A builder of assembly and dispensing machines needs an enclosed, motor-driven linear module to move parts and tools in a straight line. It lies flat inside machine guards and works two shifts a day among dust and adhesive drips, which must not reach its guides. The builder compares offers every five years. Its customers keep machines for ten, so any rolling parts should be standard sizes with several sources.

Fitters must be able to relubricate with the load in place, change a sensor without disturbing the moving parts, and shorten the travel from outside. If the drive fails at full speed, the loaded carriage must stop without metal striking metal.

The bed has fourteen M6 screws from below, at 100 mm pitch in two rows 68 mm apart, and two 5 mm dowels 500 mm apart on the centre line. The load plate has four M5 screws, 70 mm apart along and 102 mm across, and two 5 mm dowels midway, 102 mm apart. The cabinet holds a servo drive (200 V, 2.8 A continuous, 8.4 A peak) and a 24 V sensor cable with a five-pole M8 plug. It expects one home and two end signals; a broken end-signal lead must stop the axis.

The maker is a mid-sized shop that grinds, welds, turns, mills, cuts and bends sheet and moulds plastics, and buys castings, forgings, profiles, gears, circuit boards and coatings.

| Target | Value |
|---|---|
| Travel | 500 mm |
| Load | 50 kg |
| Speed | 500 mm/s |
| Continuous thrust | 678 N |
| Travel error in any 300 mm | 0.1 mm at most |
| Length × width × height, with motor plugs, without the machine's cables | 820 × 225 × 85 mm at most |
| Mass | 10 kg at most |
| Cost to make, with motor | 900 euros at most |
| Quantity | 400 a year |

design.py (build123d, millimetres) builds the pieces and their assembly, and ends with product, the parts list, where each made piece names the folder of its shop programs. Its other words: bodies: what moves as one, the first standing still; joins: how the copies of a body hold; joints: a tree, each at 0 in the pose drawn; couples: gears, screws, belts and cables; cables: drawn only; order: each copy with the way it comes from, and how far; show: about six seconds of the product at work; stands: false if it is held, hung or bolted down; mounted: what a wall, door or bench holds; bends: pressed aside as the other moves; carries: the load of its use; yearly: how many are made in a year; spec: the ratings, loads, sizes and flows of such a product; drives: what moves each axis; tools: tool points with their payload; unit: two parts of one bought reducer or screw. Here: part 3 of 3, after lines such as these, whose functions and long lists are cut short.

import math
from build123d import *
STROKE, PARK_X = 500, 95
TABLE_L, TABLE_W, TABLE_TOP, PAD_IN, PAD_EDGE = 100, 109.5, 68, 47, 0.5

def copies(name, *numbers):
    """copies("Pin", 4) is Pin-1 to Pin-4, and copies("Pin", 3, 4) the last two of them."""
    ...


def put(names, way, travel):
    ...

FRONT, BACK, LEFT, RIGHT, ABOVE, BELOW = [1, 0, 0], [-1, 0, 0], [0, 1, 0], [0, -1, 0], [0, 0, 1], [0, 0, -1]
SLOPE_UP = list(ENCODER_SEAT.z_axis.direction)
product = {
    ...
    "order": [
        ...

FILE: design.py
        put("Screw pulley-1", BACK, 30), put("@motor pulley", BACK, 30),
        put(["Pulley set screw-1", "Pulley set screw-3"], ABOVE, 30), put("Pulley set screw-2", LEFT, 30), put("Pulley set screw-4", RIGHT, 30),
        # With the motor slid in, the belt goes straight onto both pulleys; the jack screw then tensions it, and the motor is locked.
        put("Timing belt-1", BACK, 25), put("Pulley flange-1", BACK, 10), put(copies("Flange screw", 3), BACK, 15),
        put("Belt cover-1", BACK, 45), put(copies("Belt cover screw", 2), RIGHT, 15), put(copies("Belt cover screw", 3, 4), LEFT, 15),
        put(copies("Table pin", 2), ABOVE, 20), put("Table-1", ABOVE, 20), put(copies("Table screw", 4), ABOVE, 30),
        put(copies("Strip ramp", 2), ABOVE, 30), put(copies("Ramp screw", 4), ABOVE, 30),
        put("Sealing strip-1", ABOVE, 30), put("Strip clamp-1", ABOVE, 20), put(copies("Clamp screw", 2), ABOVE, 25),
        {"group": "carriage cover", "steps": [{"put": ["Carriage cover-1"]}, put(copies("Strip presser", 2), BELOW, 20)]},
        put("@carriage cover", ABOVE, 25), put("Sensor flag-1", ABOVE, 35),
        put(copies("Cover screw", 2), RIGHT, 12), put(copies("Cover screw", 3, 4) + copies("Port plug", 2), LEFT, 15),
        # With the cover on, the carriage is run to the far end: the pressers shape the wave and draw the strip smooth. Only then is that end clamped.
        put("Strip clamp-2", ABOVE, 20), put(copies("Clamp screw", 3, 4), ABOVE, 25),
        put("Encoder plug-1", SLOPE_UP, 15), put(copies("Encoder plug screw", 2), SLOPE_UP, 15),
        put("Power plug-1", ABOVE, 15), put(copies("Plug screw", 2), ABOVE, 20),
    ],
    "show": [{"move": {"travel": STROKE}, "seconds": 1.6}, {"move": {"travel": 350}, "seconds": 0.9}, {"move": {"travel": 200}, "seconds": 0.9},
             {"move": {"travel": 450}, "seconds": 1.1}, {"move": {"travel": 0}, "seconds": 1.5}],
    "carries": [{"on": ["Table-1"], "newtons": 500}],
    # It is bolted down lying flat, by M6 screws from below and two dowels, inside a guarded machine:
    # the carriage comes within 20 mm of the motor plate. Upright it needs a motor with a brake.
    "stands": False,
    "mounted": ["Base-1"],
    "spec": {
        "size": [740, 197, None],
        "grams": 8300,
        "work": [{"drive": "rotor", "by": "motor", "out": "travel", "travel": STROKE, "newtons": 678, "rated": 1270}],
        "loads": [{"on": "Table-1", "newtons": 678, "way": FRONT, "at": [PARK_X, 0, TABLE_TOP]}],
    },
}
